**Background**

A maker of crystal pulling furnaces needs a control rack of plug-in cards for the furnace's control cabinet. It drives the seed and crucible lifts, passes scaled commands to the two rotation drives, switches valves and pumps, and reads limit switches. Technicians find faults by exchanging cards, often in a narrow aisle. About 300 racks are needed a year.

The maker has a general machine and sheet metal shop and an electronics line. Its regular suppliers cover castings, mouldings, extrusions, turned and printed parts, springs, plating and painting.

**Goals**

- Drive two lift motors of 24 V, 1 A. Give 12 volt-free contacts of 0.25 A, and read 16 inputs of 24 V.
- Exchange a card from the front, with the power off, without disturbing field wiring. No screw may come loose, and the hand force is at most 50 N.
- A card in the wrong place must not connect. No field cable may fit another's connector.
- Lamps, adjustments and trip reset are usable from the front with every card in place.

**Constraints**

- 19 inch practice, IEC 60297, 4U: front 482.6 x 177 mm, M6 fixings on 465 x 101.6 mm, at most 449 mm wide behind the posts.
- At most 300 mm deep behind the posts' front face, earth terminal included and mating plugs excluded. With the cards locked in, nothing stands more than 20 mm ahead of that face, so that the door shuts.
- At most 7 kg, carried by the front posts alone.
- Supply 24 V DC, 5 A.
- Filtered cabinet air at 5 to 40 °C, free above and below the rack. No fan. Air may leave at most 15 K warmer than it enters.
- IP20. At most 0.1 ohm from any exposed metal to the earth terminal.

## Design

**What the cabinet and the technician ask**

The posts fix the front and the width. Depth, heat and card exchange are left to design. Two motors take 48 W and I allow 20 W of loss inside. With a reserve for starting and for the console, I rate the rack at 100 W, so it draws at most 100/24 = 4.2 A.

Besides the rack's own weight, the largest mechanical load in service is plugging a card. I choose 32-contact connectors rated 6 A and allow 40 N to mate or part one. The rack's own weight hangs from the ears.

**How deep a card may be**

Standard boards come in steps of 60 mm: 100, 160, 220 mm and longer. With a 160 mm board, the rear panel and earth stud end 250 mm behind the posts' face. A 220 mm board adds 60 mm and reaches 310 mm, over the limit. On a 100 mm board the 130 x 100 mm servo amplifier would have to stand upright and fill the whole length, and the lift circuit would lose over a third of its area. So the boards are 160 x 144.45 mm.

Laid flat on the lift board, the amplifier would take 130 x 100 of 160 x 144 mm, over half the area. The lamps, trimmers, plug and lift circuit need that room. I stack it on four 30 mm posts instead. Board, posts and a 22 mm heat sink end 57.7 mm from the card's pitch line, inside a 12 HP place of 61 mm.

Seven cards take 68 of the 84 HP: three of 12 HP and four of 8 HP. Two blanks and two end strips close the rest.

**A frame of rails between two sides**

Six extruded 6063-T6 rails, 431.8 mm long, run between punched 2.66 mm side plates. One M4 screw holds each rail end. Alone it would let the rail turn, so two half-sheared bosses in the plate enter seats beside it. They stand 1.5 mm high, 0.56 of the sheet.

The front panels need M2.5 threads on a 5.08 mm pitch. Threads cut in the aluminium rail would wear with repeated card changes and could not be replaced. A zinc plated steel strip, 5 x 2.5 mm with 84 tapped holes, slides into each front rail and is locked by two set screws.

The ears are extruded angles 3 mm thick. At 7 kg, with the centre of mass 120 mm back, the moment is 69 N x 0.12 m = 8.2 N·m. Over 101.6 mm and two ears, each lower fixing holds back 41 N. At 10.9 mm from the leg, on a 25 mm width of ear, that gives 41 x 10.9/(25 x 3²/6) = 12 MPa, which is low for this alloy with its yield strength of about 170 MPa. Over the screw heads the body is 448.5 mm wide.

**Backing up the sockets**

The plug pins enter the socket by 4.3 mm. A 2 mm glass epoxy backplane held only at its upper and lower edges spans 167 mm. Each card pushed home would bow it and strain the sockets' solder joints.

Two aluminium bars behind it take the socket screws. Each is 19.05 mm deep in the direction of the push and 7.94 mm high. With 20 N at mid-span it gives 20 x 432³/(48 x 69 000 x 4570) = 0.11 mm. Plastic strips 3 mm thick keep the backplane's tracks off the bars and rails.

**Getting a card in and out**

Polycarbonate guides with 2.0 mm grooves lead the 1.6 mm boards, with a funnel at each end. A code pin blocks one contact of each socket, a different one for each place, and only the right card lacks that pin in its plug. A wrong card stops before any contact mates.

A plain pull handle would need the full 40 N, and the card would jump when it lets go. I use a lever low on each panel that pushes against the front rail's lip. Turned 55 degrees, it moves the card 5.2 mm, so the pins are clear by 0.9 mm. At first contact, where the force is highest, the lip bears on its toes about 9.0 mm below the pivot and the thumb presses about 12.4 mm ahead of it, so the thumb gives 40 x 9.0/12.4 = 29 N plus friction.

The lever takes one corner of the panel. Captive collar screws hold the other three. Their waist lets them back out 5.2 mm, which frees them from the strip while they stay in the panel.

**Air, fingers and earth**

The boards stand upright, so air can rise between them. Each cover has 1571 holes of 4 mm, 197 cm² in all, of which the backplane rail shuts off about 30. To carry 20 W at a 10 K rise takes 20/(1.2 x 1005 x 10) = 1.7 litres a second, or 0.1 m/s through the open holes. A 12 mm test finger cannot enter them.

Anodising insulates, so the rails are tapped after it, and toothed washers bite through it at the rail ends and the rear panel. Clinch nuts bond the covers, set screws the threaded strips, and knurled sleeves the front panels. The end strips, lever blocks and D connectors have only plain screws, and the anodising could leave them without earth. So it is masked off under the end screws' heads and where the lever blocks and D connectors seat. The upper bracket screw of each card shows its head in front and meets no other earthed metal than the panel, so its countersink is masked too.

**Field connectors**

The round sockets have 2, 6, 7 and 8 pins. The D connectors are a 25-way plug, a 25-way socket and a 37-way socket. No two accept the same cable. An empty round socket is 13 mm wide inside and would let in a 12 mm test finger, so each has a screw cap for when its plug is out. The wires inside are long enough to lay the rear panel flat behind the cage.

**Making 300 a year**

- Rails, ears and heat sinks are sawn from extrusions, then drilled, milled or tapped. That asks for one constant section, with the screw ports open to one side.
- Side plates and covers are turret punched. Front and rear panels are laser cut, which suits seven different hole patterns without tools. Card panels, end strips and rear panels are masked at their bare seats before anodising.
- Socket bars, board brackets, threaded strips and insulating strips are sawn from stock sections and drilled in jigs.
- Guides (4200 a year) and levers (2100) are injection moulded, with draft. The levers' blocks are zinc die castings.
- Connectors, caps, lamps, trimmers, switches, transistors, collar screws, posts and standard fasteners are bought.
- Circuit boards and harnesses are assembled and tested on the electronics line.

**Order of assembly**

1. Screw the front and backplane rails to one side plate and its ear.
2. Screw the sockets through the backplane to their bars, and fit this unit to the backplane rails.
3. Add the rear rails. Slide in the threaded strips and covers from the open end.
4. Close with the second side plate and ear, then tighten the set screws.
5. Snap in the guides, and fit the wired rear panel.
6. Fit blanks and end strips, then slide in the finished cards.

**Check against the brief**

- Front and fixings: met, at 482.6 x 177 and 465 x 101.6 mm. Width behind the posts: 448.5 mm of 449 as drawn, but not yet shown with tolerances. Those of the rails, side plates, ears, washers and screw heads must be added up and kept within the 0.5 mm left.
- Depth: met, 250 mm. Projection in front: met, 16 mm with the levers upright.
- Mass: met by estimate, 5.6 kg; weigh the first rack. Hanging from the front posts: met, 12 MPa in the ear and about 30 N on each outer M4 screw at 7 kg.
- Supply: met by estimate, 4.2 A of 5 A.
- Motor drive, contacts and inputs: there are places and pins for all of them; function to be tested.
- Card exchange from the front with captive screws and undisturbed wiring: met. Hand force: 29 N to free a card and 40 N to plug one in, both before friction; to be tested with real connectors.
- Wrong card and wrong cable: met.
- Lamps, adjustments and reset from the front: met, through holes in the panels. The trimmers stand at the boards' front edges with their screws behind the openings, and the board layouts must keep them there.
- Air temperature rise: to be tested; 10 K is an assumption. Service at 5 to 40 °C: not shown yet; the ratings of the electronic parts must be checked from 5 °C up to 55 °C, the warmest air that the brief allows inside.
- IP20: met, by the 4 mm holes and, with a field plug out, by the cap on its round socket. A cap left off opens a 13 mm hole. Earth resistance: to be tested. It depends on every washer cutting through, and on clean bare seats under the heads of the end and bracket screws, the lever blocks and the D connectors.

I accept three weak spots. The lever clears the pins by only 0.9 mm, less up to 0.15 mm of play at the pivot, so wear there matters. Pushing a card home turns the lever back only most of the way, and the thumb must click it upright. The blank places have no sockets behind them, so an added card needs a new backplane.

design.py (build123d, millimetres) builds the pieces and their assembly, and ends with product, the parts list, where each made piece names the folder of its shop programs. Its other words: bodies: what moves as one, the first standing still; joins: how the copies of a body hold; joints: a tree, each at 0 in the pose drawn; stops: copies that meet at the end of a range; couples: gears, screws, belts and cables; followers: pushed along until they touch; order: each copy with the way it comes from, and how far; show: about six seconds of the product at work; stands: false if it is held, hung or bolted down; mounted: what a wall, door or bench holds; pushed: stays until it is moved on; part_of: the larger machine; yearly: how many are made in a year; spec: the ratings, loads, sizes and flows of such a product; harnesses: wires and cables with their ends, holds and runs, cut to length. Part 1 of 2:

FILE: design.py
"""Control rack of a crystal pulling furnace: a 19 inch, 4U card cage with seven plug-in cards."""

from collections import namedtuple
from math import radians, tan

from build123d import *
from build123d.topology import SkipClean


# Cage, IEC 60297-3. The rails' front face is y = 0.
HP = 5.08
WIDTH, HEIGHT, DEPTH = 482.6, 177, 235
MID = HEIGHT / 2
PLACES = 84
RAIL_L = 431.8
SHEET = 2.66
GAP = 0.4  # between neighbouring panels
INNER_L = RAIL_L - GAP
SCREW_ROWS = 166.95
ROW_Z = (HEIGHT - SCREW_ROWS) / 2
RAIL_H = (HEIGHT - 156.45) / 2
M25, M3, M4 = 2.5, 3, 4
CLEAR = {M25: 2.8, M3: 3.4, M4: 4.5}
SUNK_D, SUNK_HEAD = 5.4, 4.7  # countersink and head of ISO 7046 M2.5
CLINCH_HOLE = 5.4  # for an M4 clinch nut
PRESS = 0.04  # interference of sleeves and code pins

# Rails
RAIL_W, LIP_H, RAIL_R = 25.5, 1.8, 0.4
FRONT_SKIN, REAR_SKIN = 15, 22
MOUTH, MOUTH_DEPTH = 3, 6.5
STRIP_W, STRIP_T, STRIP_Y, STRIP_PLAY, GRUB_L = 5, 2.5, 1.5, 0.4, 6
PORT_Y, PORT_Z, PORT_D, PORT_OPEN, PORT_THREAD = 16, 5.8, 3.3, 60, 13
BOSS_YS, BOSS_D, BOSS_H, SEAT_D, SEAT_DEPTH = (10, 22), 3.4, 1.5, 3.5, 2.5  # two half-sheared bosses place each rail's end
GROOVE_Z, GROOVE_W, GROOVE_DEPTH = 1, 1.5, 3
FLANGE_Y, FLANGE_T = RAIL_W + 6, 1.8
PEG_Y, PEG_HOLE = RAIL_W + 2.5, 2.5
NUT_WALL = 4

# Ears: slots for M6 on the posts of a 19 inch cabinet, IEC 60297-3-100; behind them the screw heads stay within 449
EAR_T, EAR_LEG, EAR_R = 3, 24, 0.4
EAR_SLOT, EAR_SLOTS_X, EAR_SLOTS_Z = (10.3, 7), 465, 101.6
SIDE_Y = EAR_T - SHEET + EAR_R

# Covers
COVER_T, COVER_PLAY = 1.21, 0.5
COVER_Y0 = FRONT_SKIN - GROOVE_DEPTH + COVER_PLAY
COVER_Y1 = DEPTH - REAR_SKIN + GROOVE_DEPTH - COVER_PLAY
VENT_D, VENT_PITCH, VENT_COLUMNS, VENT_ROWS = 4, 10, 43, 19
TAB_ROW, TAB_W, TAB_H, TAB_Z, RELIEF = 6, 12, 19, 12, (3, 1.5)  # a tab at each end of this row is screwed to the side plate
TAB_Y = DEPTH / 2 + (TAB_ROW - (VENT_ROWS - 1) / 2) * VENT_PITCH

# Cards. x counts from the pitch line at the card's left; lamps are given row by row.
# A code pin shuts one contact of each slot, and only that slot's card has the pin left out of its plug
Card = namedtuple("Card", "place hp lamps trimmers servo code")
CARDS = {
    "Seed lift": Card(2, 12, (1, 2, 2, 2), (0, 1, 2, 3, 4, 5), True, "a16"),
    "Crucible lift": Card(14, 12, (1, 2, 2, 2), (0, 2, 3, 4, 5), True, "c16"),
    "Relay": Card(26, 12, (2,) * 6, (), False, "c4"),
    "Feed": Card(42, 8, (1, 1), (), False, "a12"),
    "Input": Card(50, 8, (2, 2, 0) + (2,) * 8, (), False, "a28"),
    "Regulator": Card(58, 8, (1, 1, 1, 1), (), False, "a20"),
    "Rotation": Card(66, 8, (1, 2, 2), (0, 1, 2, 3, 4, 5), False, "c14"),
}
PARTS_X = 4.07  # the board's component face, IEC 60297-3-101
NARROW_PLACE, NARROW_HP, WIDE_PLACE, WIDE_HP, END_HP = 38, 4, 74, 8, 2
PANEL_H, PANEL_R = 173, 0.5
SCREW_X = 1.5 * HP
END_W = (RAIL_L - PLACES * HP) / 2 + END_HP * HP
ROW_PITCH = 7.62
LAMP_XS, LAMP_Z, LAMP_D, LAMP_HOLE = (PARTS_X + 6.35, PARTS_X + 6.35 + HP), 135, 3, 3.5
TRIMMER_X, TRIMMER_Z, TRIMMER_HOLE = PARTS_X + 8.8, 72, 3.5
BUTTON_H, BUTTON_Z, BUTTON_D, BUTTON_HOLE, BUTTON_PROUD, BUTTON_TRAVEL = 4, 86, 7.5, 8.4, 5, 0.5
WINDOW_X, WINDOW_Z, WINDOW = PARTS_X + 36, 44, (4, 28)  # over the servo amplifier's five trimmers
TRIMMER, AMP_TRIMMER = (9.5, 4.8, 10), (19, 4.8, 6.4)

# Boards, IEC 60297-3-101, with type D connectors of IEC 60603-2
BOARD_L, BOARD_H, BOARD_T, BOARD_LEAD = 160, 144.45, 1.6, 2
BOARD_X, BOARD_Y, BOARD_Z = PARTS_X - BOARD_T, 2.54, (HEIGHT - BOARD_H) / 2
PLUG_HOLE_X, PLUG_HOLES, PLUG_AXIS, PLUG_FOOT, PLUG_REACH = BOARD_L - 2.76, 88.9, 3.85, 6, 7.4
SOCKET_X, SOCKET_H, SOCKET_FOOT, SOCKET_HOLES, CONTACT = PARTS_X + PLUG_AXIS, 11.5, 2.9, 90, (1, 1, 6)
CONTACTS = {f"{row}{n}": (across, (16.5 - n) * HP / 2) for n in range(2, 33, 2) for row, across in (("a", -HP / 2), ("c", HP / 2))}
BACKPLANE_Y, BACKPLANE, BACKPLANE_T = BOARD_L + 15.6, (420, 172), 2
BACKPLANE_XS = [(k - 3.5) * 11 * HP for k in range(8)]
INSULATOR_T, INSULATOR_W = 3, 5
BACK_RAIL_Y = BACKPLANE_Y - INSULATOR_T

# Two bars behind the backplane take the sockets' screws and the plugging force
BAR, BAR_THREAD = (19.05, 7.938), 6
BAR_Y, BAR_ZS = BACKPLANE_Y + BACKPLANE_T + INSULATOR_T, (MID - SOCKET_HOLES / 2, MID + SOCKET_HOLES / 2)

# Servo amplifier, on posts over each lift board
AMP, AMP_Y = (130, 100), 8
POST_H, POST_FLATS, POST_THREAD = 30, 5.5, 8
POSTS = [(x, y) for x in (30, 124) for y in (14, 102)]
LINK_AT, LINK_PINS, LINK_PITCH, LINK_SOCKET_H = (122, 58), 12, 2.54, 8.5
SINK_AT, SINK_L, SINK_W, SINK_H, SINK_BASE, FIN_T, FINS = (96, 58), 50, 18, 22, 4.5, 1.6, 3
SINK_SCREWS = [(11, -18), (11, 18)]
HIGH_YS, LOW_YS = (18, 6), (-6, -18)
FET_HOLE_Z, FET_H, FET_LEADS, FET_TAB, FET_ROW = 18.3, 21.6, 5.7, 2.5, 3.05

# Guides
GUIDE_L, GUIDE_W, GUIDE_WALL, GUIDE_GROOVE, GUIDE_DEPTH, GUIDE_LEAD = 150, 5.4, 1.6, 2, 2.5, 5
GUIDE_FLOOR, GUIDE_RAMP = BOARD_Z - RAIL_H - 0.25, 1.8
GUIDE_TOP = GUIDE_FLOOR + GUIDE_DEPTH
GUIDE_X, GUIDE_Y = BOARD_X + BOARD_T / 2, BACK_RAIL_Y / 2
HOOK_X, HOOK_Y, HOOK_Z = 6, GUIDE_Y - FLANGE_Y - 0.05, -FLANGE_T - 0.2
HOOK_W, HOOK_T, HOOK_R, HOOK_BARB, HOOK_LEAD, HOOK_WINDOW, WING_T = 4, 1.2, 0.8, 0.75, 1.8, 2, 1.8
GUIDE_SPAN = 2 * HOOK_X + HOOK_W
PEG_W, PEG_L = 2.3, 1.7  # oval, to take up the rails' spacing
DRAFT, CAST_DRAFT = 1, 2

# Board brackets, the upper one turned over
BRACKET_W, BRACKET_D, BRACKET_L, BRACKET_STEP, BRACKET_Y = 9.525, 9.525, 13, 6, 6.1
HANDLE_X = 2 * HP
BRACKET_X = HANDLE_X - PARTS_X
UPPER_X, UPPER_Z, LOWER_Z = PARTS_X + BRACKET_W - BRACKET_X, 161, 19.3

# Ejector handle and its block, about the pivot
PIVOT_Y, PIVOT_Z, PIN_D, PIN_WALL, PIN_HOLE, SWING = -3, 9.5, 2, 0.4, 2.3, 55
HANDLE_W, HANDLE_WALL, CHEEK_T, FLOOR_Z = 20, 2, 2.5, -0.7
HANDLE_FRONT, HANDLE_TOP, HANDLE_CHIN, HANDLE_GRIP = -12.5, 10.5, -2.5, 6.5
FLUTES, FLUTE_PITCH, FLUTE_R, FLUTE_L = 6, 2.6, 0.7, 4.5
PANEL_FACE = -SHEET - PIVOT_Y
CHIN, TOE, TOE_R, HEEL = (HANDLE_FRONT, HANDLE_CHIN), (-4.3, -9.6), 1.3, (2.7, 3)
BLOCK_T, BLOCK_TOP, BLOCK_SHOULDER, BLOCK_FOOT, KNUCKLE_W, LUG_T = 3, 13.5, 4.5, -7.3, 14.2, 2.3
BLOCK_FACE, GRIP_BACK = PANEL_FACE - BLOCK_T, HANDLE_FRONT + HANDLE_GRIP
HANDLE_BACK = [TOE, (PANEL_FACE, BLOCK_FOOT), (HEEL[0], -5.5), HEEL, (0, HEEL[1] + 0.1), (BLOCK_FACE, BLOCK_SHOULDER - 1),
               (BLOCK_FACE, BLOCK_SHOULDER + 2), (GRIP_BACK, HANDLE_TOP - 3), (GRIP_BACK, HANDLE_TOP)]
NUB, NUB_R, NUB_H, DIMPLE = (PANEL_FACE, -4.5), 1.2, 0.5, 1.1  # the block's nubs click into the cheeks at both ends of the swing
DIMPLES = [Rot(0, 0, -angle) * Pos(NUB) for angle in (0, SWING)]
KEY_X, KEY_Z, KEY, KEY_SLOT = 15.5, 23, (4, 1.1), (4.5, 3)
NOTCH_W, NOTCH_Z = HANDLE_X + HANDLE_W / 2 + GAP, PIVOT_Z + BLOCK_SHOULDER
# At full swing the plug's pins are out of the socket, and the toes still bear on the face of the rail's lip, which turns them back
SOLE, INSTEP = [(Vector(end) - Vector(TOE)).normalized() for end in (CHIN, HANDLE_BACK[1])]
TOE_CENTRE = Vector(TOE) + (SOLE + INSTEP) * TOE_R / SOLE.cross(INSTEP).length
EJECT = TOE_CENTRE.rotate(Axis.Z, SWING).X + TOE_R - PANEL_FACE

# Collar screws, each captive by its waist in a sleeve that is pressed into the panel
COLLAR_D, COLLAR_H, COLLAR_L, WAIST_D, WAIST_L, M25_PITCH = 7, 4, 11, 1.9, 6, 0.45
SLEEVE_D, SLEEVE_H, SLEEVE_HOLE, SLEEVE_SHANK, SLEEVE_LIP = 4.6, 3.5, 3.8, 2.4, 0.8
UNDONE = round((WAIST_L - SLEEVE_LIP) / M25_PITCH * 360)

# Rear panel: (x, z) of each socket and of its header on the backplane; no two sockets take the same plug
REAR_XS = [(k - 1.5) * 25 * HP for k in range(4)]
ROUND_SOCKETS = {"Power": (28, 45), "Seed lift": (-160, 45), "Crucible lift": (-72, 45), "Rotation": (160, 45)}
D_SOCKETS = {"Relay": (-112, 70), "Computer": (-25, 70), "Input": (71, 70)}
D_WAYS, D_SCREWS = {"Relay": 25, "Computer": 37, "Input": 25}, {25: 47, 37: 63.5}
WIRE_HEADERS = {name: (x - 10, 22) for name, (x, _) in ROUND_SOCKETS.items()}
RIBBON_HEADERS = {name: (x, 160) for name, (x, _) in D_SOCKETS.items()}
ROUND_THREAD, ROUND_HOLE, ROUND_CUPS, ROUND_RING, ROUND_END, CAP_DEPTH = 16, 16.2, 12, 7.6, 11.5, 6
D_WINDOW_H, D_HOLE, D_FLANGE_T, D_BACK, JACK_L = 12, 3.2, 1, 14, 10
TIE_Z, TIE_MOUNT, TIE_H, TAIL_L = 85, 19, 4.5, 52
WIRE_L, RIBBON_L = 165, 200  # enough to lay the rear panel flat behind the cage
EARTH_AT, M4_NUT_T = (115, 30), 3.2
WASHER_T = {M25: 0.4, M4: 0.5, ROUND_THREAD: 0.6}

# Nets of each connector in the order of its pins (a2, c2, a4 ... on a card)
LIFT_PINS = "- - +15V - - - @CMD @JOG @POP @RUN @ALARM @SPEED @LOWER - - - @TACH - @TOP @BOTTOM +24VM +24VM @M1 @M1 @M2 @M2 - - GND GND GND GND"
OUTPUTS = " ".join(f"OUT{4 * k + 1} OUT{4 * k + 2} OUT{4 * k + 3} OUT{4 * k + 4} COM{k + 1} COM{k + 1}" for k in range(3))
INPUTS = " ".join(f"IN{k + 1}" for k in range(16))
CARD_PINS = {
    "Seed lift": LIFT_PINS.replace("@", "SL_"),
    "Crucible lift": LIFT_PINS.replace("@POP", "-").replace("@", "CL_"),
    "Relay": f"+24V +24V - - CLOCK LATCH DATA_OUT ARM {OUTPUTS} - - GND GND GND GND",
    "Feed": "+24V +24V" + " -" * 18 + " +24VM +24VM - - SUPPLY SUPPLY SUPPLY SUPPLY GND GND GND GND",
    "Input": f"+24V +24V - DATA_IN CLOCK LATCH FIELD FIELD {INPUTS} COMMON COMMON - - GND GND GND GND",
    "Regulator": "+24V +24V +15V +15V +5V +5V +10V +10V CONSOLE" + " -" * 19 + " GND GND GND GND",
    "Rotation": "- - +15V - - - SR_IN CR_IN TEMP_OUT" + " -" * 11 + " SR_TACH CR_TACH TEMP_IN - SR_OUT CR_OUT - - GND GND GND GND",
}
MOTOR_PINS = "@M1 @M2 @TACH GND @TOP @BOTTOM GND"
WIRE_PINS = {"Power": "SUPPLY GND PE", "Seed lift": MOTOR_PINS.replace("@", "SL_"),
             "Crucible lift": MOTOR_PINS.replace("@", "CL_") + " GND", "Rotation": "CR_TACH CR_OUT GND SR_OUT TEMP_IN SR_TACH"}
POWER_WIRES = [("0.75 mm2 red", 4), ("0.75 mm2 black", 4)]
SIGNAL_WIRES = [(f"AWG22 {colour}", 0.02) for colour in ("red", "blue", "white", "black", "yellow", "orange", "grey", "brown")]
MOTOR_WIRES = [("AWG22 red", 1.3), ("AWG22 blue", 1.3), *SIGNAL_WIRES[2:]]
RIBBON_PINS = {
    "Relay": OUTPUTS,
    "Computer": "SR_IN CR_IN TEMP_OUT GND +10V GND +5V GND DATA_IN GND CLOCK GND LATCH GND DATA_OUT GND ARM GND "
                "CL_CMD CL_SPEED CL_ALARM GND CL_JOG CL_LOWER CL_RUN CONSOLE SL_RUN SL_LOWER SL_JOG SL_POP GND SL_ALARM SL_SPEED SL_CMD GND",
    "Input": f"{INPUTS} FIELD FIELD COMMON COMMON",
}

BASE = (Align.CENTER, Align.CENTER, Align.MIN)
HANGING = (Align.CENTER, Align.CENTER, Align.MAX)
RAIL_ENDS = [Plane.YZ.offset(side * RAIL_L / 2) for side in (-1, 1)]


def corners(u0, u1, v0, v1):
    return (u0, v0), (u1, v0), (u1, v1), (u0, v1)


def slot_x(place):
    return (place - PLACES / 2) * HP


def lamp_rows(card):
    return [(LAMP_Z - row * ROW_PITCH, count) for row, count in enumerate(card.lamps) if count]


def panel_screws(hp):
    """Left and right, lower and upper; a card has its handle in place of the first."""
    xs = (SCREW_X, hp * HP - SCREW_X) if hp > NARROW_HP else (SCREW_X,)
    return [(x, z) for x in xs for z in (ROW_Z, HEIGHT - ROW_Z)]


# ---- Cage


def screw_ports():
    reach = RAIL_H - PORT_Z
    spread = reach * tan(radians(PORT_OPEN / 2))
    with BuildSketch() as ports:
        with Locations([(y, PORT_Z) for y in (PORT_Y, *BOSS_YS)]):
            Circle(PORT_D / 2)
            Polygon((0, 0), (spread, reach), (-spread, reach), align=None)
    return ports.sketch


def outer_rail_section(front):
    skin = FRONT_SKIN if front else REAR_SKIN
    with BuildSketch() as section:
        Polygon(*corners(0, RAIL_W, GROOVE_Z + GROOVE_W, RAIL_H), align=None)
        Polygon(*corners(0, skin - GROOVE_DEPTH, 0, RAIL_H), align=None)
        Polygon(*corners(0, skin, 0, GROOVE_Z), align=None)
        Polygon(*corners(-SHEET, 0, 0, LIP_H), align=None)
        if front:
            Polygon(*corners(RAIL_W, FLANGE_Y, RAIL_H - FLANGE_T, RAIL_H), align=None)
            with Locations((0, ROW_Z)):
                Rectangle(2 * MOUTH_DEPTH, MOUTH, mode=Mode.SUBTRACT)
            with Locations((STRIP_Y, ROW_Z)):
                Rectangle(STRIP_T + STRIP_PLAY, STRIP_W + STRIP_PLAY, align=(Align.MIN, Align.CENTER), mode=Mode.SUBTRACT)
        else:
            Polygon(*corners(NUT_WALL, MOUTH_DEPTH, GROOVE_Z + GROOVE_W, RAIL_H), align=None, mode=Mode.SUBTRACT)
        add(screw_ports(), mode=Mode.SUBTRACT)
        fillet([v for v in section.vertices() if abs(v.Y - PORT_Z) > RAIL_R], RAIL_R)
    return section.sketch


def backplane_rail_section():
    under = GROOVE_Z + GROOVE_W
    with BuildSketch() as section:
        Polygon(*corners(0, RAIL_W, under, RAIL_H), align=None)
        Polygon(*corners(RAIL_W, FLANGE_Y, RAIL_H - FLANGE_T, RAIL_H), align=None)
        Polygon(*corners(NUT_WALL, MOUTH_DEPTH, under, RAIL_H - FLANGE_T), align=None, mode=Mode.SUBTRACT)
        add(screw_ports(), mode=Mode.SUBTRACT)
        fillet([v for v in section.vertices() if abs(v.Y - PORT_Z) > RAIL_R], RAIL_R)
    return section.sketch


def rail(section, guide_holes):
    with BuildPart() as bar:
        with BuildSketch(Plane.YZ):
            add(section)
        extrude(amount=RAIL_L / 2, both=True)
        with Locations(*RAIL_ENDS):
            with Locations((PORT_Y, PORT_Z)):
                Hole(M4 / 2, PORT_THREAD)
            with Locations([(y, PORT_Z) for y in BOSS_YS]):
                Hole(SEAT_D / 2, SEAT_DEPTH)
        if guide_holes:
            with Locations((0, PEG_Y, RAIL_H)), GridLocations(HP, 0, PLACES, 1):
                Hole(PEG_HOLE / 2, FLANGE_T)
    return bar.part


def make_front_rail():
    return rail(outer_rail_section(front=True), guide_holes=True)


def make_rear_rail():
    with BuildPart() as bar:
        add(rail(outer_rail_section(front=False), guide_holes=False))
        with Locations(Plane.XZ), Locations([(x, ROW_Z) for x in REAR_XS]):
            Hole(M25 / 2, NUT_WALL)
    return bar.part


def make_backplane_rail():
    with BuildPart() as bar:
        add(rail(backplane_rail_section(), guide_holes=True))
        with Locations(Plane.XZ), Locations([(x, ROW_Z) for x in BACKPLANE_XS]):
            Hole(M25 / 2, NUT_WALL)
    return bar.part


SOCKET_XS = [slot_x(card.place) + SCREW_X for card in CARDS.values()]
INSULATOR_XS = sorted({round(x, 2) for x in BACKPLANE_XS + SOCKET_XS})


def make_socket_bar():
    with BuildPart() as bar:
        Box(RAIL_L, *BAR, align=(Align.CENTER, Align.MIN, Align.CENTER))
        with Locations(*RAIL_ENDS), Locations((BAR[0] / 2, 0)):
            Hole(M4 / 2, PORT_THREAD)
        with Locations(Plane.XZ), Locations([(x, 0) for x in SOCKET_XS]):
            Hole(M25 / 2, BAR_THREAD)
    return bar.part


def make_threaded_strip():
    with BuildPart() as strip:
        Box(INNER_L, STRIP_W, STRIP_T, align=BASE)
        with GridLocations(HP, 0, PLACES, 1):
            Hole(M25 / 2)
    return strip.part


def make_insulating_strip():
    with BuildPart() as strip:
        Box(BACKPLANE[0], INSULATOR_W, INSULATOR_T, align=HANGING)
        with Locations([(x, 0) for x in INSULATOR_XS]):
            Hole(CLEAR[M25] / 2)
    return strip.part


def rail_ports(y):
    """A port of each rail, on the side plate: front rails, backplane rails, rear rails."""
    return [(at, z) for at in (y, BACK_RAIL_Y - y, DEPTH - y) for z in (PORT_Z, HEIGHT - PORT_Z)]


BOSSES = [at for y in BOSS_YS for at in rail_ports(y)]
EAR_NUT = (PORT_Y, MID)
EAR_HOLES = [EAR_NUT, *rail_ports(PORT_Y)[:2]]
SIDE_HOLES = rail_ports(PORT_Y) + [(BAR_Y + BAR[0] / 2, z) for z in BAR_ZS] + [(TAB_Y, GROOVE_Z + TAB_Z), (TAB_Y, HEIGHT - GROOVE_Z - TAB_Z)]


def make_side_plate():
    with BuildPart() as plate:
        with BuildSketch():
            Polygon(*corners(SIDE_Y, DEPTH + SHEET, 0, HEIGHT), align=None)
            with Locations(SIDE_HOLES):
                Circle(CLEAR[M4] / 2, mode=Mode.SUBTRACT)
            with Locations(EAR_NUT):
                Circle(CLINCH_HOLE / 2, mode=Mode.SUBTRACT)
        extrude(amount=SHEET)
        with Locations(BOSSES):
            Cylinder(BOSS_D / 2, SHEET + BOSS_H, align=BASE)
            Hole(BOSS_D / 2, BOSS_H)
    return plate.part


def ear_section():
    with BuildSketch() as section:
        Polygon(*corners(0, (WIDTH - RAIL_L) / 2, -SHEET, EAR_T - SHEET), align=None)
        Polygon(*corners(SHEET, SHEET + EAR_T, 0, EAR_LEG), align=None)
        fillet(section.vertices(), EAR_R)
    return section.sketch


def make_rack_ear():
    with BuildPart() as ear:
        extrude(ear_section(), amount=MID, both=True)
        with BuildSketch(Plane.XZ):
            with Locations(((EAR_SLOTS_X - RAIL_L) / 2, 0)), GridLocations(0, EAR_SLOTS_Z, 1, 2):
                SlotOverall(*EAR_SLOT)
        extrude(amount=EAR_T, both=True, mode=Mode.SUBTRACT)
        with Locations(Plane.YZ), Locations([(y, z - MID) for y, z in EAR_HOLES]):
            Hole(CLEAR[M4] / 2)
    return ear.part


def cover_tab():
    side, bend = RAIL_L / 2, 2 * COVER_T
    with BuildPart() as tab:
        with BuildSketch(Plane.XZ.offset(-TAB_Y)) as section:
            Polygon(*corners(INNER_L / 2 - RELIEF[0], side, 0, COVER_T), align=None)
            Polygon(*corners(side - COVER_T, side, 0, TAB_H), align=None)
            fillet(section.vertices().sort_by_distance((side - COVER_T, COVER_T))[0], bend - COVER_T)
            fillet(section.vertices().sort_by_distance((side, 0))[0], bend)
        extrude(amount=TAB_W / 2, both=True)
        with Locations(RAIL_ENDS[1]), Locations((TAB_Y, TAB_Z)):
            Hole(CLINCH_HOLE / 2)
    return tab.part


def make_cover():
    columns, rows = VENT_COLUMNS, VENT_ROWS
    grid = [*GridLocations(VENT_PITCH, VENT_PITCH, columns, rows), *GridLocations(VENT_PITCH, VENT_PITCH, columns - 1, rows - 1)]
    at_tabs = (TAB_ROW, (columns - 1) * rows + TAB_ROW)
    vents = [Pos(0, DEPTH / 2) * place * Wire.make_circle(VENT_D / 2) for k, place in enumerate(grid) if k not in at_tabs]
    with BuildSketch() as outline:
        Polygon(*corners(-INNER_L / 2, INNER_L / 2, COVER_Y0, COVER_Y1), align=None)
        with Locations((0, TAB_Y)), GridLocations(INNER_L, 0, 2, 1):
            Rectangle(2 * RELIEF[0], TAB_W + 2 * RELIEF[1], mode=Mode.SUBTRACT)
    tab = cover_tab()
    with BuildPart() as cover, SkipClean():
        extrude(Face(outline.wire(), vents), amount=COVER_T, clean=False)
        add([tab, tab.mirror(Plane.YZ)], clean=False)
    return cover.part


def guide_hollows():
    """The groove, with a funnel at each end, and the room over each barb."""
    end = GUIDE_L / 2
    with BuildPart() as hollows:
        with BuildSketch():
            Polygon((0, 0), (GUIDE_GROOVE / 2, 0), (GUIDE_GROOVE / 2, end - GUIDE_LEAD), (GUIDE_W / 2 - 1, end), (0, end), align=None)
            mirror(about=Plane.YZ)
            mirror(about=Plane.XZ)
        extrude(amount=GUIDE_TOP)
        with BuildSketch(Plane.YZ):
            Polygon((0, 0), (end, 0), (end, GUIDE_FLOOR - GUIDE_RAMP), (end - GUIDE_LEAD, GUIDE_FLOOR), (0, GUIDE_FLOOR), align=None)
            mirror(about=Plane.YZ)
        extrude(amount=GUIDE_W, both=True, mode=Mode.SUBTRACT)
        with BuildSketch(Plane.XY.offset(HOOK_Z)):
            with GridLocations(2 * HOOK_X, 2 * HOOK_Y + HOOK_WINDOW, 2, 2):
                Rectangle(HOOK_W, HOOK_WINDOW)
        extrude(amount=GUIDE_TOP - HOOK_Z, taper=-0.6)
    return hollows.part


def make_card_guide():
    peg_y, top = GUIDE_Y - PEG_Y, Plane.XY.offset(GUIDE_TOP)
    wing, root, under, tip = HOOK_Y - GUIDE_W, HOOK_Y - HOOK_T, GUIDE_TOP - WING_T, HOOK_Z - HOOK_LEAD
    inner, outer = HOOK_X - HOOK_W / 2, HOOK_X + HOOK_W / 2
    with BuildPart() as guide:
        with BuildSketch(Plane.YZ) as side:  # four snap hooks, hanging from two wings
            Polygon((wing, GUIDE_TOP), (wing, under), (root - 0.3, under), (root, tip), (HOOK_Y - 0.3, tip),
                    (HOOK_Y + HOOK_BARB, HOOK_Z), (HOOK_Y, HOOK_Z), (HOOK_Y, GUIDE_TOP), align=None)
            fillet(side.vertices().sort_by_distance((root, under))[0], HOOK_R)
            mirror(about=Plane.YZ)
        extrude(amount=GUIDE_SPAN, both=True)
        with BuildSketch(Plane.XZ) as front:
            Polygon((0, GUIDE_TOP), (0, under), (inner, under), (inner + 0.2, tip), (outer - 0.2, tip), (outer, GUIDE_TOP), align=None)
            fillet(front.vertices().sort_by_distance((inner, under))[0], HOOK_R)
            mirror(about=Plane.YZ)
        extrude(amount=GUIDE_L, both=True, mode=Mode.INTERSECT)
        with BuildSketch(top):  # channel
            Rectangle(GUIDE_W, GUIDE_L)
        extrude(amount=-GUIDE_DEPTH - GUIDE_WALL, taper=DRAFT)
        with BuildSketch(top):  # deeper under the ramps
            with GridLocations(0, GUIDE_L - GUIDE_LEAD, 1, 2):
                Rectangle(GUIDE_W, GUIDE_LEAD)
        extrude(amount=-GUIDE_DEPTH - GUIDE_RAMP - HOOK_T, taper=DRAFT)
        with BuildSketch(top):  # keel, and on each rail the peg's seat and a wide foot
            Rectangle(GUIDE_WALL, GUIDE_L)
            with GridLocations(0, 2 * peg_y, 1, 2):
                Rectangle(GUIDE_W, PEG_W)
            with GridLocations(0, GUIDE_L - 3 * GUIDE_LEAD, 1, 2):
                Rectangle(GUIDE_SPAN, GUIDE_WALL)
        extrude(amount=-GUIDE_TOP, taper=DRAFT)
        with BuildSketch():
            with Locations((HP / 2 - GUIDE_X, 0)), GridLocations(0, 2 * peg_y, 1, 2):
                Ellipse(PEG_W / 2, PEG_L / 2)
        extrude(amount=-FLANGE_T)
        add(guide_hollows(), mode=Mode.SUBTRACT)
    return guide.part


# ---- Panels
# Anodised, but masked bare under the heads of the end and bracket screws, the handle blocks and the D connectors


def panel_outline(width, screws, hole=SLEEVE_HOLE):
    with BuildSketch() as outline:
        with Locations((width / 2, MID)):
            RectangleRounded(width - GAP, PANEL_H, PANEL_R)
        with Locations(screws):
            Circle(hole / 2, mode=Mode.SUBTRACT)
    return outline.sketch


def make_card_panel(name):
    card = CARDS[name]
    with BuildPart() as panel:
        with BuildSketch():
            add(panel_outline(card.hp * HP, panel_screws(card.hp)[1:]))
            Rectangle(NOTCH_W, NOTCH_Z, align=Align.MIN, mode=Mode.SUBTRACT)
            with Locations((HANDLE_X, LOWER_Z)):
                Circle(CLEAR[M25] / 2, mode=Mode.SUBTRACT)
            with Locations((KEY_X, KEY_Z)):
                RectangleRounded(*KEY_SLOT, PANEL_R, mode=Mode.SUBTRACT)
            with Locations([(x, z) for z, count in lamp_rows(card) for x in LAMP_XS[:count]]):
                Circle(LAMP_HOLE / 2, mode=Mode.SUBTRACT)
            for row in card.trimmers:
                with Locations((TRIMMER_X, TRIMMER_Z - row * ROW_PITCH)):
                    Circle(TRIMMER_HOLE / 2, mode=Mode.SUBTRACT)
            if card.servo:
                with Locations((PARTS_X + BUTTON_H, BUTTON_Z)):
                    Circle(BUTTON_HOLE / 2, mode=Mode.SUBTRACT)
                with Locations((WINDOW_X, WINDOW_Z)):
                    RectangleRounded(*WINDOW, 1.5, mode=Mode.SUBTRACT)
        extrude(amount=SHEET)
        with Locations((UPPER_X, UPPER_Z, SHEET)):
            CounterSinkHole(CLEAR[M25] / 2, SUNK_D / 2, counter_sink_angle=90)
    return panel.part


def make_blank_panel(hp):
    with BuildPart() as panel:
        extrude(panel_outline(hp * HP, panel_screws(hp)), amount=SHEET)
    return panel.part


def make_end_strip():
    with BuildPart() as strip:
        extrude(panel_outline(END_W, panel_screws(END_HP), CLEAR[M25]), amount=SHEET)
        with Locations([(x, z, SHEET) for x, z in panel_screws(END_HP)]):
            CounterSinkHole(CLEAR[M25] / 2, SUNK_D / 2, counter_sink_angle=90)
    return strip.part


JACK_POSTS = [(x + side * D_SCREWS[D_WAYS[name]] / 2, z) for name, (x, z) in D_SOCKETS.items() for side in (-1, 1)]


def make_rear_panel():
    with BuildPart() as panel:
        with BuildSketch():
            with Locations((0, MID)):
                RectangleRounded(INNER_L, PANEL_H, PANEL_R)
            with Locations([(x, MID) for x in REAR_XS]), GridLocations(0, SCREW_ROWS, 1, 2):
                Circle(CLEAR[M25] / 2, mode=Mode.SUBTRACT)
            with Locations(*ROUND_SOCKETS.values()):
                Circle(ROUND_HOLE / 2, mode=Mode.SUBTRACT)
            for name, at in D_SOCKETS.items():
                with Locations(at):
                    RectangleRounded(D_SCREWS[D_WAYS[name]] - 5, D_WINDOW_H, 1, mode=Mode.SUBTRACT)
            with Locations(JACK_POSTS):
                Circle(D_HOLE / 2, mode=Mode.SUBTRACT)
            with Locations(EARTH_AT):
                Circle(CLEAR[M4] / 2, mode=Mode.SUBTRACT)
        extrude(amount=SHEET)
    return panel.part


# ---- Cards


def make_card_board(name):
    with BuildPart() as board:
        with BuildSketch() as outline:
            Rectangle(BOARD_L, BOARD_H, align=Align.MIN)
            chamfer(outline.vertices().group_by(Axis.X)[-1], BOARD_LEAD)
            with Locations(BRACKET_HOLES + PLUG_SCREWS):
                Circle(CLEAR[M25] / 2, mode=Mode.SUBTRACT)
            if CARDS[name].servo:
                with Locations(POSTS):
                    Circle(CLEAR[M3] / 2, mode=Mode.SUBTRACT)
        extrude(amount=BOARD_T)
    return board.part


BRACKET_HOLES = [(BRACKET_Y - BOARD_Y, z - BOARD_Z) for z in (LOWER_Z + BRACKET_STEP, UPPER_Z - BRACKET_STEP)]
PLUG_SCREWS = [(PLUG_HOLE_X, (BOARD_H + side * PLUG_HOLES) / 2) for side in (-1, 1)]
SINK_HOLES = [(SINK_AT[0] + x, SINK_AT[1] + y) for x, y in SINK_SCREWS]
BACKPLANE_HOLES = [(x, z) for z in (ROW_Z, HEIGHT - ROW_Z) for x in BACKPLANE_XS]
SOCKET_SCREWS = [(x, z) for z in BAR_ZS for x in SOCKET_XS]


def make_amplifier_board():
    with BuildPart() as board:
        with BuildSketch():
            with Locations((0, AMP_Y)):
                Rectangle(*AMP, align=Align.MIN)
            with Locations(POSTS + SINK_HOLES):
                Circle(CLEAR[M3] / 2, mode=Mode.SUBTRACT)
        extrude(amount=BOARD_T)
    return board.part


def make_backplane():
    with BuildPart() as board:
        with BuildSketch():
            with Locations((0, MID)):
                Rectangle(*BACKPLANE)
            with Locations(BACKPLANE_HOLES + SOCKET_SCREWS):
                Circle(CLEAR[M25] / 2, mode=Mode.SUBTRACT)
        extrude(amount=BACKPLANE_T)
    return board.part


def sink_section():
    pitch = (SINK_H - SINK_BASE) / FINS
    with BuildSketch() as section:
        Rectangle(SINK_BASE, SINK_H, align=Align.MIN)
        Rectangle(SINK_W, SINK_BASE, align=Align.MIN)
        with Locations([(0, SINK_H - FIN_T - k * pitch) for k in range(FINS)]):
            Rectangle(SINK_W, FIN_T, align=Align.MIN)
        fillet(section.vertices(), 0.5)
    return section.sketch


def make_heat_sink():
    with BuildPart() as sink:
        with BuildSketch(Plane.XZ):
            add(sink_section())
        extrude(amount=SINK_L / 2, both=True)
        with Locations(SINK_SCREWS):
            Cylinder(M3 / 2, SINK_BASE, align=BASE, mode=Mode.SUBTRACT)
        with Locations(Plane.YZ), Locations([(y, FET_HOLE_Z) for y in HIGH_YS + LOW_YS]):
            Cylinder(M3 / 2, SINK_BASE, align=BASE, mode=Mode.SUBTRACT)
    return sink.part


def make_board_bracket():
    with BuildPart() as bracket:
        with Locations((-BRACKET_X, 0, BRACKET_STEP / 2)):
            Box(BRACKET_W, BRACKET_D, BRACKET_L, align=(Align.MIN, Align.MIN, Align.CENTER))
        with Locations(Plane.XZ):
            Hole(M25 / 2)
        with Locations(Plane.YZ), Locations((BRACKET_Y, BRACKET_STEP)):
            Hole(M25 / 2)
    return bracket.part


def block_casting():
    with BuildPart() as block:
        with BuildSketch(Plane.XZ.offset(-PANEL_FACE)) as plate:
            Polygon(*corners(-HANDLE_W / 2, HANDLE_W / 2, BLOCK_SHOULDER, BLOCK_TOP), align=None)
            Polygon(*corners(-KNUCKLE_W / 2, KNUCKLE_W / 2, BLOCK_FOOT, BLOCK_SHOULDER), align=None)
            fillet(plate.vertices(), PANEL_R)
        extrude(amount=BLOCK_T, taper=CAST_DRAFT)
        with BuildSketch(Plane.XZ.offset(-PANEL_FACE)) as lugs:  # the pin's lug in the notch, the key in its slot
            Polygon(*corners(-KNUCKLE_W / 2, KNUCKLE_W / 2, BLOCK_FOOT, NOTCH_Z - PIVOT_Z - GAP), align=None)
            with Locations((KEY_X - HANDLE_X, KEY_Z - PIVOT_Z - KEY_SLOT[1] / 4)):
                Rectangle(*KEY)
            fillet(lugs.vertices(), PANEL_R)
        extrude(amount=-LUG_T, taper=CAST_DRAFT)
        with Locations((0, *NUB)), GridLocations(KNUCKLE_W + 2 * (NUB_H - NUB_R), 0, 2, 1):
            Sphere(NUB_R)
    return block.part


def make_handle_block():
    with BuildPart() as block:
        add(block_casting())
        with Locations(Plane.XZ.offset(BLOCK_T - PANEL_FACE)), Locations((0, LOWER_Z - PIVOT_Z)):
            CounterSinkHole(CLEAR[M25] / 2, SUNK_D / 2, counter_sink_angle=90)
        with Locations(Plane.YZ):
            Hole(PIN_D / 2)
    return block.part


def handle_wedge(width, front):
    """A block, narrower toward the front, whose sides and top have the mould's draft."""
    with BuildPart() as wedge:
        with BuildSketch(Plane.XZ.offset(-HEEL[0])):
            Polygon(*corners(-width / 2, width / 2, -HANDLE_W, HANDLE_TOP + HANDLE_FRONT - front), align=None)
        extrude(amount=HEEL[0] - front, taper=DRAFT)
        fillet(wedge.edges() - wedge.edges().group_by(Axis.Y)[-1], 0.8)
    return wedge.part


def handle_hollow():
    """The room between the cheeks. It leaves a floor, whose end meets the block's face at full swing."""
    with BuildPart() as hollow:
        add(handle_wedge(HANDLE_W - 2 * CHEEK_T, HANDLE_FRONT + HANDLE_WALL))
        with BuildSketch(Plane.YZ):
            Polygon((HANDLE_FRONT, -HANDLE_W), (0, -HANDLE_W), (0, FLOOR_Z - 1.5), (HANDLE_FRONT, FLOOR_Z), align=None)
            with Locations(Rot(0, 0, -SWING) * Pos(BLOCK_FACE, 0)):
                Rectangle(HANDLE_W, 3 * HANDLE_W, align=(Align.MIN, Align.CENTER), mode=Mode.SUBTRACT)
        extrude(amount=HANDLE_W, both=True, mode=Mode.SUBTRACT)
    return hollow.part


def make_handle():
    with BuildPart() as handle:
        with BuildSketch(Plane.YZ) as side:
            Polygon(CHIN, *HANDLE_BACK, (HANDLE_FRONT, HANDLE_TOP), align=None)
            fillet(side.vertices().sort_by_distance(TOE)[0], TOE_R)
        extrude(amount=HANDLE_W, both=True)
        add(handle_wedge(HANDLE_W, HANDLE_FRONT), mode=Mode.INTERSECT)
        add(handle_hollow(), mode=Mode.SUBTRACT)
        with BuildSketch(Plane.XZ.offset(-HANDLE_FRONT)):  # the thumb's grip
            with Locations((0, HANDLE_TOP - 0.1)), GridLocations(FLUTE_PITCH, 0, FLUTES, 1):
                Circle(FLUTE_R)
        extrude(amount=-FLUTE_L, taper=DRAFT, mode=Mode.SUBTRACT)
        with Locations(Plane.YZ):
            Hole(PIN_HOLE / 2)
            with Locations(DIMPLES):
                Hole(DIMPLE / 2)
    return handle.part


# ---- Bought parts
# Soldered leads end on the board, and spring contacts and the spring pin have their fitted size


def make_pan_screw(d, length):
    head_d, head_h = {M25: (5, 2.1), M3: (5.6, 2.4), M4: (8, 3.1)}[d]
    with BuildPart() as screw:
        Cylinder(head_d / 2, head_h, align=BASE)
        fillet(screw.edges().sort_by(Axis.Z)[-1], head_h / 2)
        Cylinder(d / 2, length, align=HANGING)
        with Locations((0, 0, head_h)), PolarLocations(0, 2, angular_range=180):
            Box(d, d / 4, head_h, mode=Mode.SUBTRACT)
    return screw.part


def make_sunk_screw(length):
    with BuildPart() as screw:
        Cone(M25 / 2, SUNK_D / 2, (SUNK_D - M25) / 2, align=HANGING)
        Cylinder(SUNK_HEAD / 2, length, align=HANGING, mode=Mode.INTERSECT)
        Cylinder(M25 / 2, length, align=HANGING)
        with PolarLocations(0, 2, angular_range=180):
            Box(M25, M25 / 4, 1.6, mode=Mode.SUBTRACT)
    return screw.part


def make_rail_screw():
    with BuildPart() as screw:
        Cylinder(3.8, 2.2, align=BASE)
        fillet(screw.edges().sort_by(Axis.Z)[-1], 1.9)
        Cylinder(M4 / 2, 14, align=HANGING)
        with BuildSketch(Plane.XY.offset(2.2)):
            RegularPolygon(1.25, 6, major_radius=False)
        extrude(amount=-1.3, mode=Mode.SUBTRACT)
    return screw.part


def make_strip_screw():
    with BuildPart() as screw:
        Cylinder(M25 / 2, GRUB_L, align=HANGING)
        chamfer(screw.edges().sort_by(Axis.Z)[0], 0.6)
        with BuildSketch():
            RegularPolygon(0.65, 6, major_radius=False)
        extrude(amount=-2, mode=Mode.SUBTRACT)
    return screw.part


def make_collar_screw():
    with BuildPart() as screw:
        Cylinder(COLLAR_D / 2, COLLAR_H, align=BASE)
        fillet(screw.edges().sort_by(Axis.Z)[-1], 1)
        Cylinder(WAIST_D / 2, WAIST_L, align=HANGING)
        with Locations((0, 0, -WAIST_L)):
            Cylinder(M25 / 2, COLLAR_L - WAIST_L, align=HANGING)
        chamfer(screw.edges().sort_by(Axis.Z)[0], 0.3)
        with Locations((0, 0, COLLAR_H)):
            Box(0.8, COLLAR_D, 2.4, mode=Mode.SUBTRACT)
    return screw.part


def make_collar_sleeve():
    with BuildPart() as sleeve:
        Cylinder(SLEEVE_D / 2, SLEEVE_H, align=HANGING)
        Cylinder((SLEEVE_HOLE + PRESS) / 2, SLEEVE_H + SLEEVE_SHANK, align=HANGING)  # its knurl cuts into the panel; drawn plain
        Hole(WAIST_D / 2 + 0.1)
        with Locations((0, 0, -SLEEVE_LIP)):
            Cylinder(CLEAR[M25] / 2, COLLAR_L, align=HANGING, mode=Mode.SUBTRACT)
    return sleeve.part


def make_clinch_nut():
    with BuildPart() as nut:
        Cylinder(3.95, 2, align=BASE)
        Cylinder(CLINCH_HOLE / 2, 0.9, align=HANGING)
        Hole(M4 / 2)
    return nut.part


def make_nut(d, flats, height):
    with BuildPart() as nut:
        with BuildSketch():
            RegularPolygon(flats / 2, 6, major_radius=False)
            Circle(d / 2, mode=Mode.SUBTRACT)
        extrude(amount=height)
    return nut.part


def make_lock_nut():
    with BuildPart() as nut:
        add(make_nut(M3, 5.5, 2.4))
        Cylinder(2.6, 4, align=BASE)
        Hole(M3 / 2)
    return nut.part


def make_post():
    with BuildPart() as post:
        Cylinder(0.59 * POST_FLATS, POST_H, align=BASE)
        chamfer(post.edges().filter_by(GeomType.CIRCLE), 0.08 * POST_FLATS)
        with BuildSketch():
            RegularPolygon(POST_FLATS / 2, 6, major_radius=False, rotation=30)
        extrude(amount=POST_H, mode=Mode.INTERSECT)
        with Locations((0, 0, 0), (0, 0, POST_H - POST_THREAD)):
            Cylinder(M3 / 2, POST_THREAD, align=BASE, mode=Mode.SUBTRACT)
    return post.part


def make_washer(d):
    outside, bore = {M25: (5.5, 2.7), M4: (8, 4.3), ROUND_THREAD: (21, 16.3)}[d]
    with BuildPart() as washer:
        Cylinder(outside / 2, WASHER_T[d], align=BASE)  # its teeth bite through the anodising; drawn plain
        Hole(bore / 2)
    return washer.part


def make_tie_mount():
    with BuildPart() as mount:
        Box(TIE_MOUNT, TIE_MOUNT, 1.8, align=BASE)
        Box(6, 8, TIE_H, align=BASE)
        with Locations((0, 0, 1.8)):
            Box(6, 4, 1.5, align=BASE, mode=Mode.SUBTRACT)
    return mount.part


def make_pivot_pin():
    with BuildPart() as pin:
        Cylinder(PIN_D / 2, HANDLE_W, align=BASE)
        chamfer(pin.edges().filter_by(GeomType.CIRCLE), PIN_WALL / 2)
        Hole(PIN_D / 2 - PIN_WALL)
        with Locations((0, -PIN_D / 2)):
            Box(0.24, PIN_D, HANDLE_W, align=BASE, mode=Mode.SUBTRACT)
    return pin.part


def make_lamp(count):
    heights = [x - PARTS_X for x in LAMP_XS[:count]]
    with BuildPart() as lamp:
        with BuildSketch(Plane.YZ.offset(-2)):
            with Locations([(0, h) for h in heights]):
                Circle(LAMP_D / 2)
        extrude(amount=-4.5)
        fillet(lamp.edges().group_by(Axis.X)[0], 1.4)
        with Locations((3.5, 0)):
            Box(11, 5, heights[-1] + 2.5, align=BASE)
    return lamp.part


def make_trimmer(size, axis):
    """Multi-turn trimmer, set by a screw in its end."""
    with BuildPart() as trimmer:
        Box(*size, align=(Align.MIN, Align.CENTER, Align.MIN))
        with Locations(Plane.YZ), Locations((0, axis)):
            Cylinder(1.1, 1.5, align=HANGING)
            with Locations((0, 0, -1.5)):
                Box(3, 0.5, 0.7, align=BASE, mode=Mode.SUBTRACT)
    return trimmer.part


def make_reset_switch():
    with BuildPart() as switch:
        with Locations((4.5, 0)):
            Box(8, 7.5, 7.5, align=BASE)
        with Locations(Plane.YZ), Locations((0, BUTTON_H)):
            Cylinder(1.8, 4 + BUTTON_TRAVEL, align=BASE, mode=Mode.SUBTRACT)
    return switch.part


def make_reset_button():
    with BuildPart() as button:
        with Locations(Plane.YZ.offset(-1)), Locations((0, BUTTON_H)):
            Cylinder(BUTTON_D / 2, BOARD_Y + SHEET + BUTTON_PROUD - 1, align=HANGING)
            Cylinder(1.75, 5, align=BASE)
        fillet(button.edges().sort_by(Axis.X)[0], 1.5)
    return button.part


def make_card_plug(name):
    with BuildPart() as plug:
        with Locations((-2.4, 0)):
            Box(5.8, 94, PLUG_FOOT, align=BASE)
        with Locations((-5.5, 0)):
            Box(12, 80, 9, align=BASE)
        with Locations(Plane.YZ.offset(PLUG_REACH)), Locations((0, PLUG_AXIS)):
            Box(87.5, 11, 7, align=HANGING)
            Box(85.4, 8.9, 6.2, align=HANGING, mode=Mode.SUBTRACT)
            with Locations([(along, across, -1.5) for pin, (across, along) in CONTACTS.items() if pin != CARDS[name].code]):
                Box(1, 1, 5, align=HANGING)
        with Locations((PLUG_HOLE_X - BOARD_L, 0)), GridLocations(0, PLUG_HOLES, 1, 2):
            Hole(CLEAR[M25] / 2)
    return plug.part


def make_card_socket():
    with BuildPart() as socket:
        Box(8.5, 84.8, SOCKET_H, align=BASE)
        chamfer(socket.edges().group_by(Axis.Z)[-1], 0.6)
        Box(10.6, 95, SOCKET_FOOT, align=BASE)
        with Locations([(*at, SOCKET_H) for at in CONTACTS.values()]):
            Box(*CONTACT, align=HANGING, mode=Mode.SUBTRACT)
        with Locations((SCREW_X - SOCKET_X, 0)), GridLocations(0, SOCKET_HOLES, 1, 2):
            Hole(CLEAR[M25] / 2)
    return socket.part


def make_code_pin():
    with BuildPart() as pin:
        Box(CONTACT[0] + PRESS, CONTACT[1] + PRESS, CONTACT[2], align=HANGING)
    return pin.part


def make_link_header():
    with BuildPart() as header:
        Box(LINK_PITCH, LINK_PINS * LINK_PITCH, POST_H - LINK_SOCKET_H - 0.5, align=BASE)
        with GridLocations(0, LINK_PITCH, 1, LINK_PINS):
            Box(0.64, 0.64, POST_H - 3, align=BASE)
    return header.part


def make_link_socket():
    with BuildPart() as socket:
        Box(LINK_PITCH, LINK_PINS * LINK_PITCH, LINK_SOCKET_H, align=HANGING)
        with Locations((0, 0, -2)), GridLocations(0, LINK_PITCH, 1, LINK_PINS):
            Box(0.64, 0.64, LINK_SOCKET_H, align=HANGING, mode=Mode.SUBTRACT)
    return socket.part


def make_transistor():
    """TO-220 full pack: its moulding insulates it from the heat sink."""
    with BuildPart() as transistor:
        with BuildSketch(Plane.XZ):
            Polygon(*corners(-FET_TAB, 0, FET_LEADS, FET_H), align=None)
            Polygon(*corners(-4.7, 0, FET_LEADS, 14.8), align=None)
        extrude(amount=5.1, both=True)
        with Locations((-FET_ROW, 0)), GridLocations(0, HP / 2, 1, 3):
            Box(0.7, 1.4, FET_LEADS, align=BASE)
        with Locations(Plane.YZ), Locations((0, FET_HOLE_Z)):
            Hole(1.6)
    return transistor.part


def round_pins(count):
    ring = [(p.position.X, p.position.Y) for p in PolarLocations(ROUND_RING / 2, count - (count > 5)).local_locations]
    return ring + [(0, 0)] * (count - len(ring))


def make_round_socket(count):
    """GX16 panel socket."""
    with BuildPart() as socket:
        with Locations((0, 0, 2)):
            Cylinder(ROUND_THREAD / 2, 19)
        Cylinder(9.5, 2.5, align=HANGING)
        with Locations((0, 0, 1)):
            Cylinder(6.6, 11, align=BASE, mode=Mode.SUBTRACT)
        with Locations([(x, y, -ROUND_CUPS) for x, y in round_pins(count)]):
            Cylinder(0.5, 21.5, align=BASE)
    return socket.part


def make_socket_cap():
    with BuildPart() as cap:
        Cylinder(9, CAP_DEPTH + 1.5, align=BASE)
        Cylinder(ROUND_THREAD / 2, CAP_DEPTH, align=BASE, mode=Mode.SUBTRACT)
    return cap.part


def make_d_connector(ways, male=False):
    """D connector of IEC 60807-3, for ribbon cable. A plug counts from the other end than a socket, so it is fitted wide side down."""
    screws = D_SCREWS[ways]
    with BuildPart() as connector:
        Box(screws + 6, 12.6, D_FLANGE_T, align=BASE)
        Box(screws - 6, 11, D_BACK, align=HANGING)
        with BuildSketch(Plane.XY.offset(D_FLANGE_T)) as shell:
            Trapezoid(screws - 8, 7.9, 80)
            fillet(shell.vertices(), 2)
            if male:
                mate = shell.face()
                offset(mate, 0.7)
                offset(mate, 0.2, mode=Mode.SUBTRACT)
            for y, count in ((-1.42, ways // 2 + 1), (1.42, ways // 2)):
                with Locations((0, y)), GridLocations(2.77, 0, count, 1):
                    Circle(0.5, mode=Mode.ADD if male else Mode.SUBTRACT)
        extrude(amount=6)
        with GridLocations(screws, 0, 2, 1):
            Hole(1.55)
    return connector.part


def make_jack_post():
    with BuildPart() as post:
        add(make_nut(2.85, 4.75, 6))
        Cylinder(2, 1, align=BASE)
        Cylinder(M3 / 2, JACK_L, align=HANGING)
    return post.part


# ---- Places

FRONT, REAR, OVER = Rot(90, 0, 0), Rot(-90, 0, 0), Rot(180, 0, 0)
LEVELS = [Location(), Pos(0, 0, HEIGHT) * Rot(0, 180, 0)]  # below, and turned over above
TURNED = Rot(0, 0, 180)
SLOTS = {name: Pos(slot_x(card.place), 0, 0) for name, card in CARDS.items()}
BOARDS = {name: slot * Pos(BOARD_X, BOARD_Y, BOARD_Z) * Plane.YZ.location for name, slot in SLOTS.items()}
PLUGS = {name: board * Pos(BOARD_L, BOARD_H / 2, BOARD_T) for name, board in BOARDS.items()}
LIFTS = [BOARDS[name] for name, card in CARDS.items() if card.servo]
AMPS = [board * Pos(0, 0, BOARD_T + POST_H) for board in LIFTS]
SINKS = [place * Pos(*SINK_AT, BOARD_T) for place in AMPS]
PIVOTS = [slot * Pos(HANDLE_X, PIVOT_Y, PIVOT_Z) for slot in SLOTS.values()]
LAMPS = {n: [(name, z) for name, card in CARDS.items() for z, count in lamp_rows(card) if count == n] for n in (1, 2)}
TRIMMERS = [(name, TRIMMER_Z - row * ROW_PITCH) for name, card in CARDS.items() for row in card.trimmers]
COLLARS = [(slot_x(card.place) + x, -SHEET - SLEEVE_H, z) for card in CARDS.values() for x, z in panel_screws(card.hp)[1:]]
COLLARS += [(slot_x(place) + x, -SHEET - SLEEVE_H, z) for place, hp in ((NARROW_PLACE, NARROW_HP), (WIDE_PLACE, WIDE_HP))
            for x, z in panel_screws(hp)]
END_STRIPS = [level * Pos(slot_x(PLACES - END_HP), 0, 0) * FRONT for level in LEVELS]
SOCKETS = {name: slot * Pos(SOCKET_X, BACKPLANE_Y, MID) * FRONT for name, slot in SLOTS.items()}
RAIL_SCREWS = [level * Pos(RAIL_L / 2 + SHEET + EAR_T * (at in EAR_HOLES), *at) * Rot(0, 90, 0) for level in LEVELS for at in (EAR_NUT, *SIDE_HOLES)]
CLINCH_NUTS = [Pos(RAIL_L / 2, *EAR_NUT) * Rot(0, -90, 0),
               *[Pos(side * (RAIL_L / 2 - COVER_T), TAB_Y, GROOVE_Z + TAB_Z) * Rot(0, -side * 90, 0) for side in (-1, 1)]]


def on_rear(x, z, out=0):
    return Pos(x, DEPTH + SHEET + out, z) * REAR


if __name__ == "__main__":
    side_plate, ear, cover, guide = make_side_plate(), make_rack_ear(), make_cover(), make_card_guide()
    front_rail, rear_rail, backplane_rail = make_front_rail(), make_rear_rail(), make_backplane_rail()
    strip, insulator, end_strip = make_threaded_strip(), make_insulating_strip(), make_end_strip()
    bracket, block, handle, pin = make_board_bracket(), make_handle_block(), make_handle(), make_pivot_pin()
    amplifier, sink, transistor, tab_screw = make_amplifier_board(), make_heat_sink(), make_transistor(), make_pan_screw(M3, 8)
    socket, code_pin, link_header, link_socket = make_card_socket(), make_code_pin(), make_link_header(), make_link_socket()
    lamp, twin_lamp, switch, button = make_lamp(1), make_lamp(2), make_reset_switch(), make_reset_button()
    trimmer, socket_cap = make_trimmer(TRIMMER, TRIMMER_X - PARTS_X), make_socket_cap()
    amp_trimmer = make_trimmer(AMP_TRIMMER, WINDOW_X - PARTS_X - POST_H - BOARD_T)
    socket_bar, socket_screw, jack_post, tie_mount = make_socket_bar(), make_pan_screw(M25, 12), make_jack_post(), make_tie_mount()

    sleeve, strip_screw, clinch_nut, socket_washer = make_collar_sleeve(), make_strip_screw(), make_clinch_nut(), make_washer(ROUND_THREAD)
    rail_screw, collar_screw, sunk_screw, block_screw = make_rail_screw(), make_collar_screw(), make_sunk_screw(8), make_sunk_screw(12)
    short_screw, plug_screw, m3_screw = make_pan_screw(M25, 8), make_pan_screw(M25, 10), make_pan_screw(M3, 6)
    plug_nut, post, socket_nut = make_nut(M25, 5, 2), make_post(), make_nut(ROUND_THREAD, 18, 2)
    earth_nut, washer, rear_washer, jack_nut = make_nut(M4, 7, M4_NUT_T), make_washer(M4), make_washer(M25), make_lock_nut()

    assembly = Compound(children=[
        *[level * Pos(-SHEET, 0, 0) * RAIL_ENDS[0].location * side_plate for level in LEVELS[::-1]],  # Side plate
        *[level * Pos(RAIL_L / 2, 0, MID) * ear for level in LEVELS],  # Rack ear
        *[level * front_rail for level in LEVELS],  # Front rail
        *[level * Pos(0, DEPTH, 0) * TURNED * rear_rail for level in LEVELS],  # Rear rail
        *[level * Pos(0, BACK_RAIL_Y, 0) * TURNED * backplane_rail for level in LEVELS],  # Backplane rail
        *[place * washer for place in RAIL_SCREWS],  # Rail washer
        *[place * Pos(0, 0, WASHER_T[M4]) * rail_screw for place in RAIL_SCREWS],  # Rail screw
        *[level * place * clinch_nut for level in LEVELS for place in CLINCH_NUTS],  # Clinch nut
        *[level * Pos(0, STRIP_Y, ROW_Z) * REAR * strip for level in LEVELS],  # Threaded strip
        *[level * Pos(side * (slot_x(0) + SCREW_X), MOUTH_DEPTH - GRUB_L, ROW_Z) * FRONT * strip_screw
          for level in LEVELS for side in (-1, 1)],  # Strip screw
        *[level * Pos(0, 0, GROOVE_Z) * cover for level in LEVELS],  # Cover
        *[slot * Pos(GUIDE_X, GUIDE_Y, z) * Rot(turn, 0, 0) * guide
          for z, turn in ((RAIL_H, 0), (HEIGHT - RAIL_H, 180)) for slot in SLOTS.values()],  # Card guide
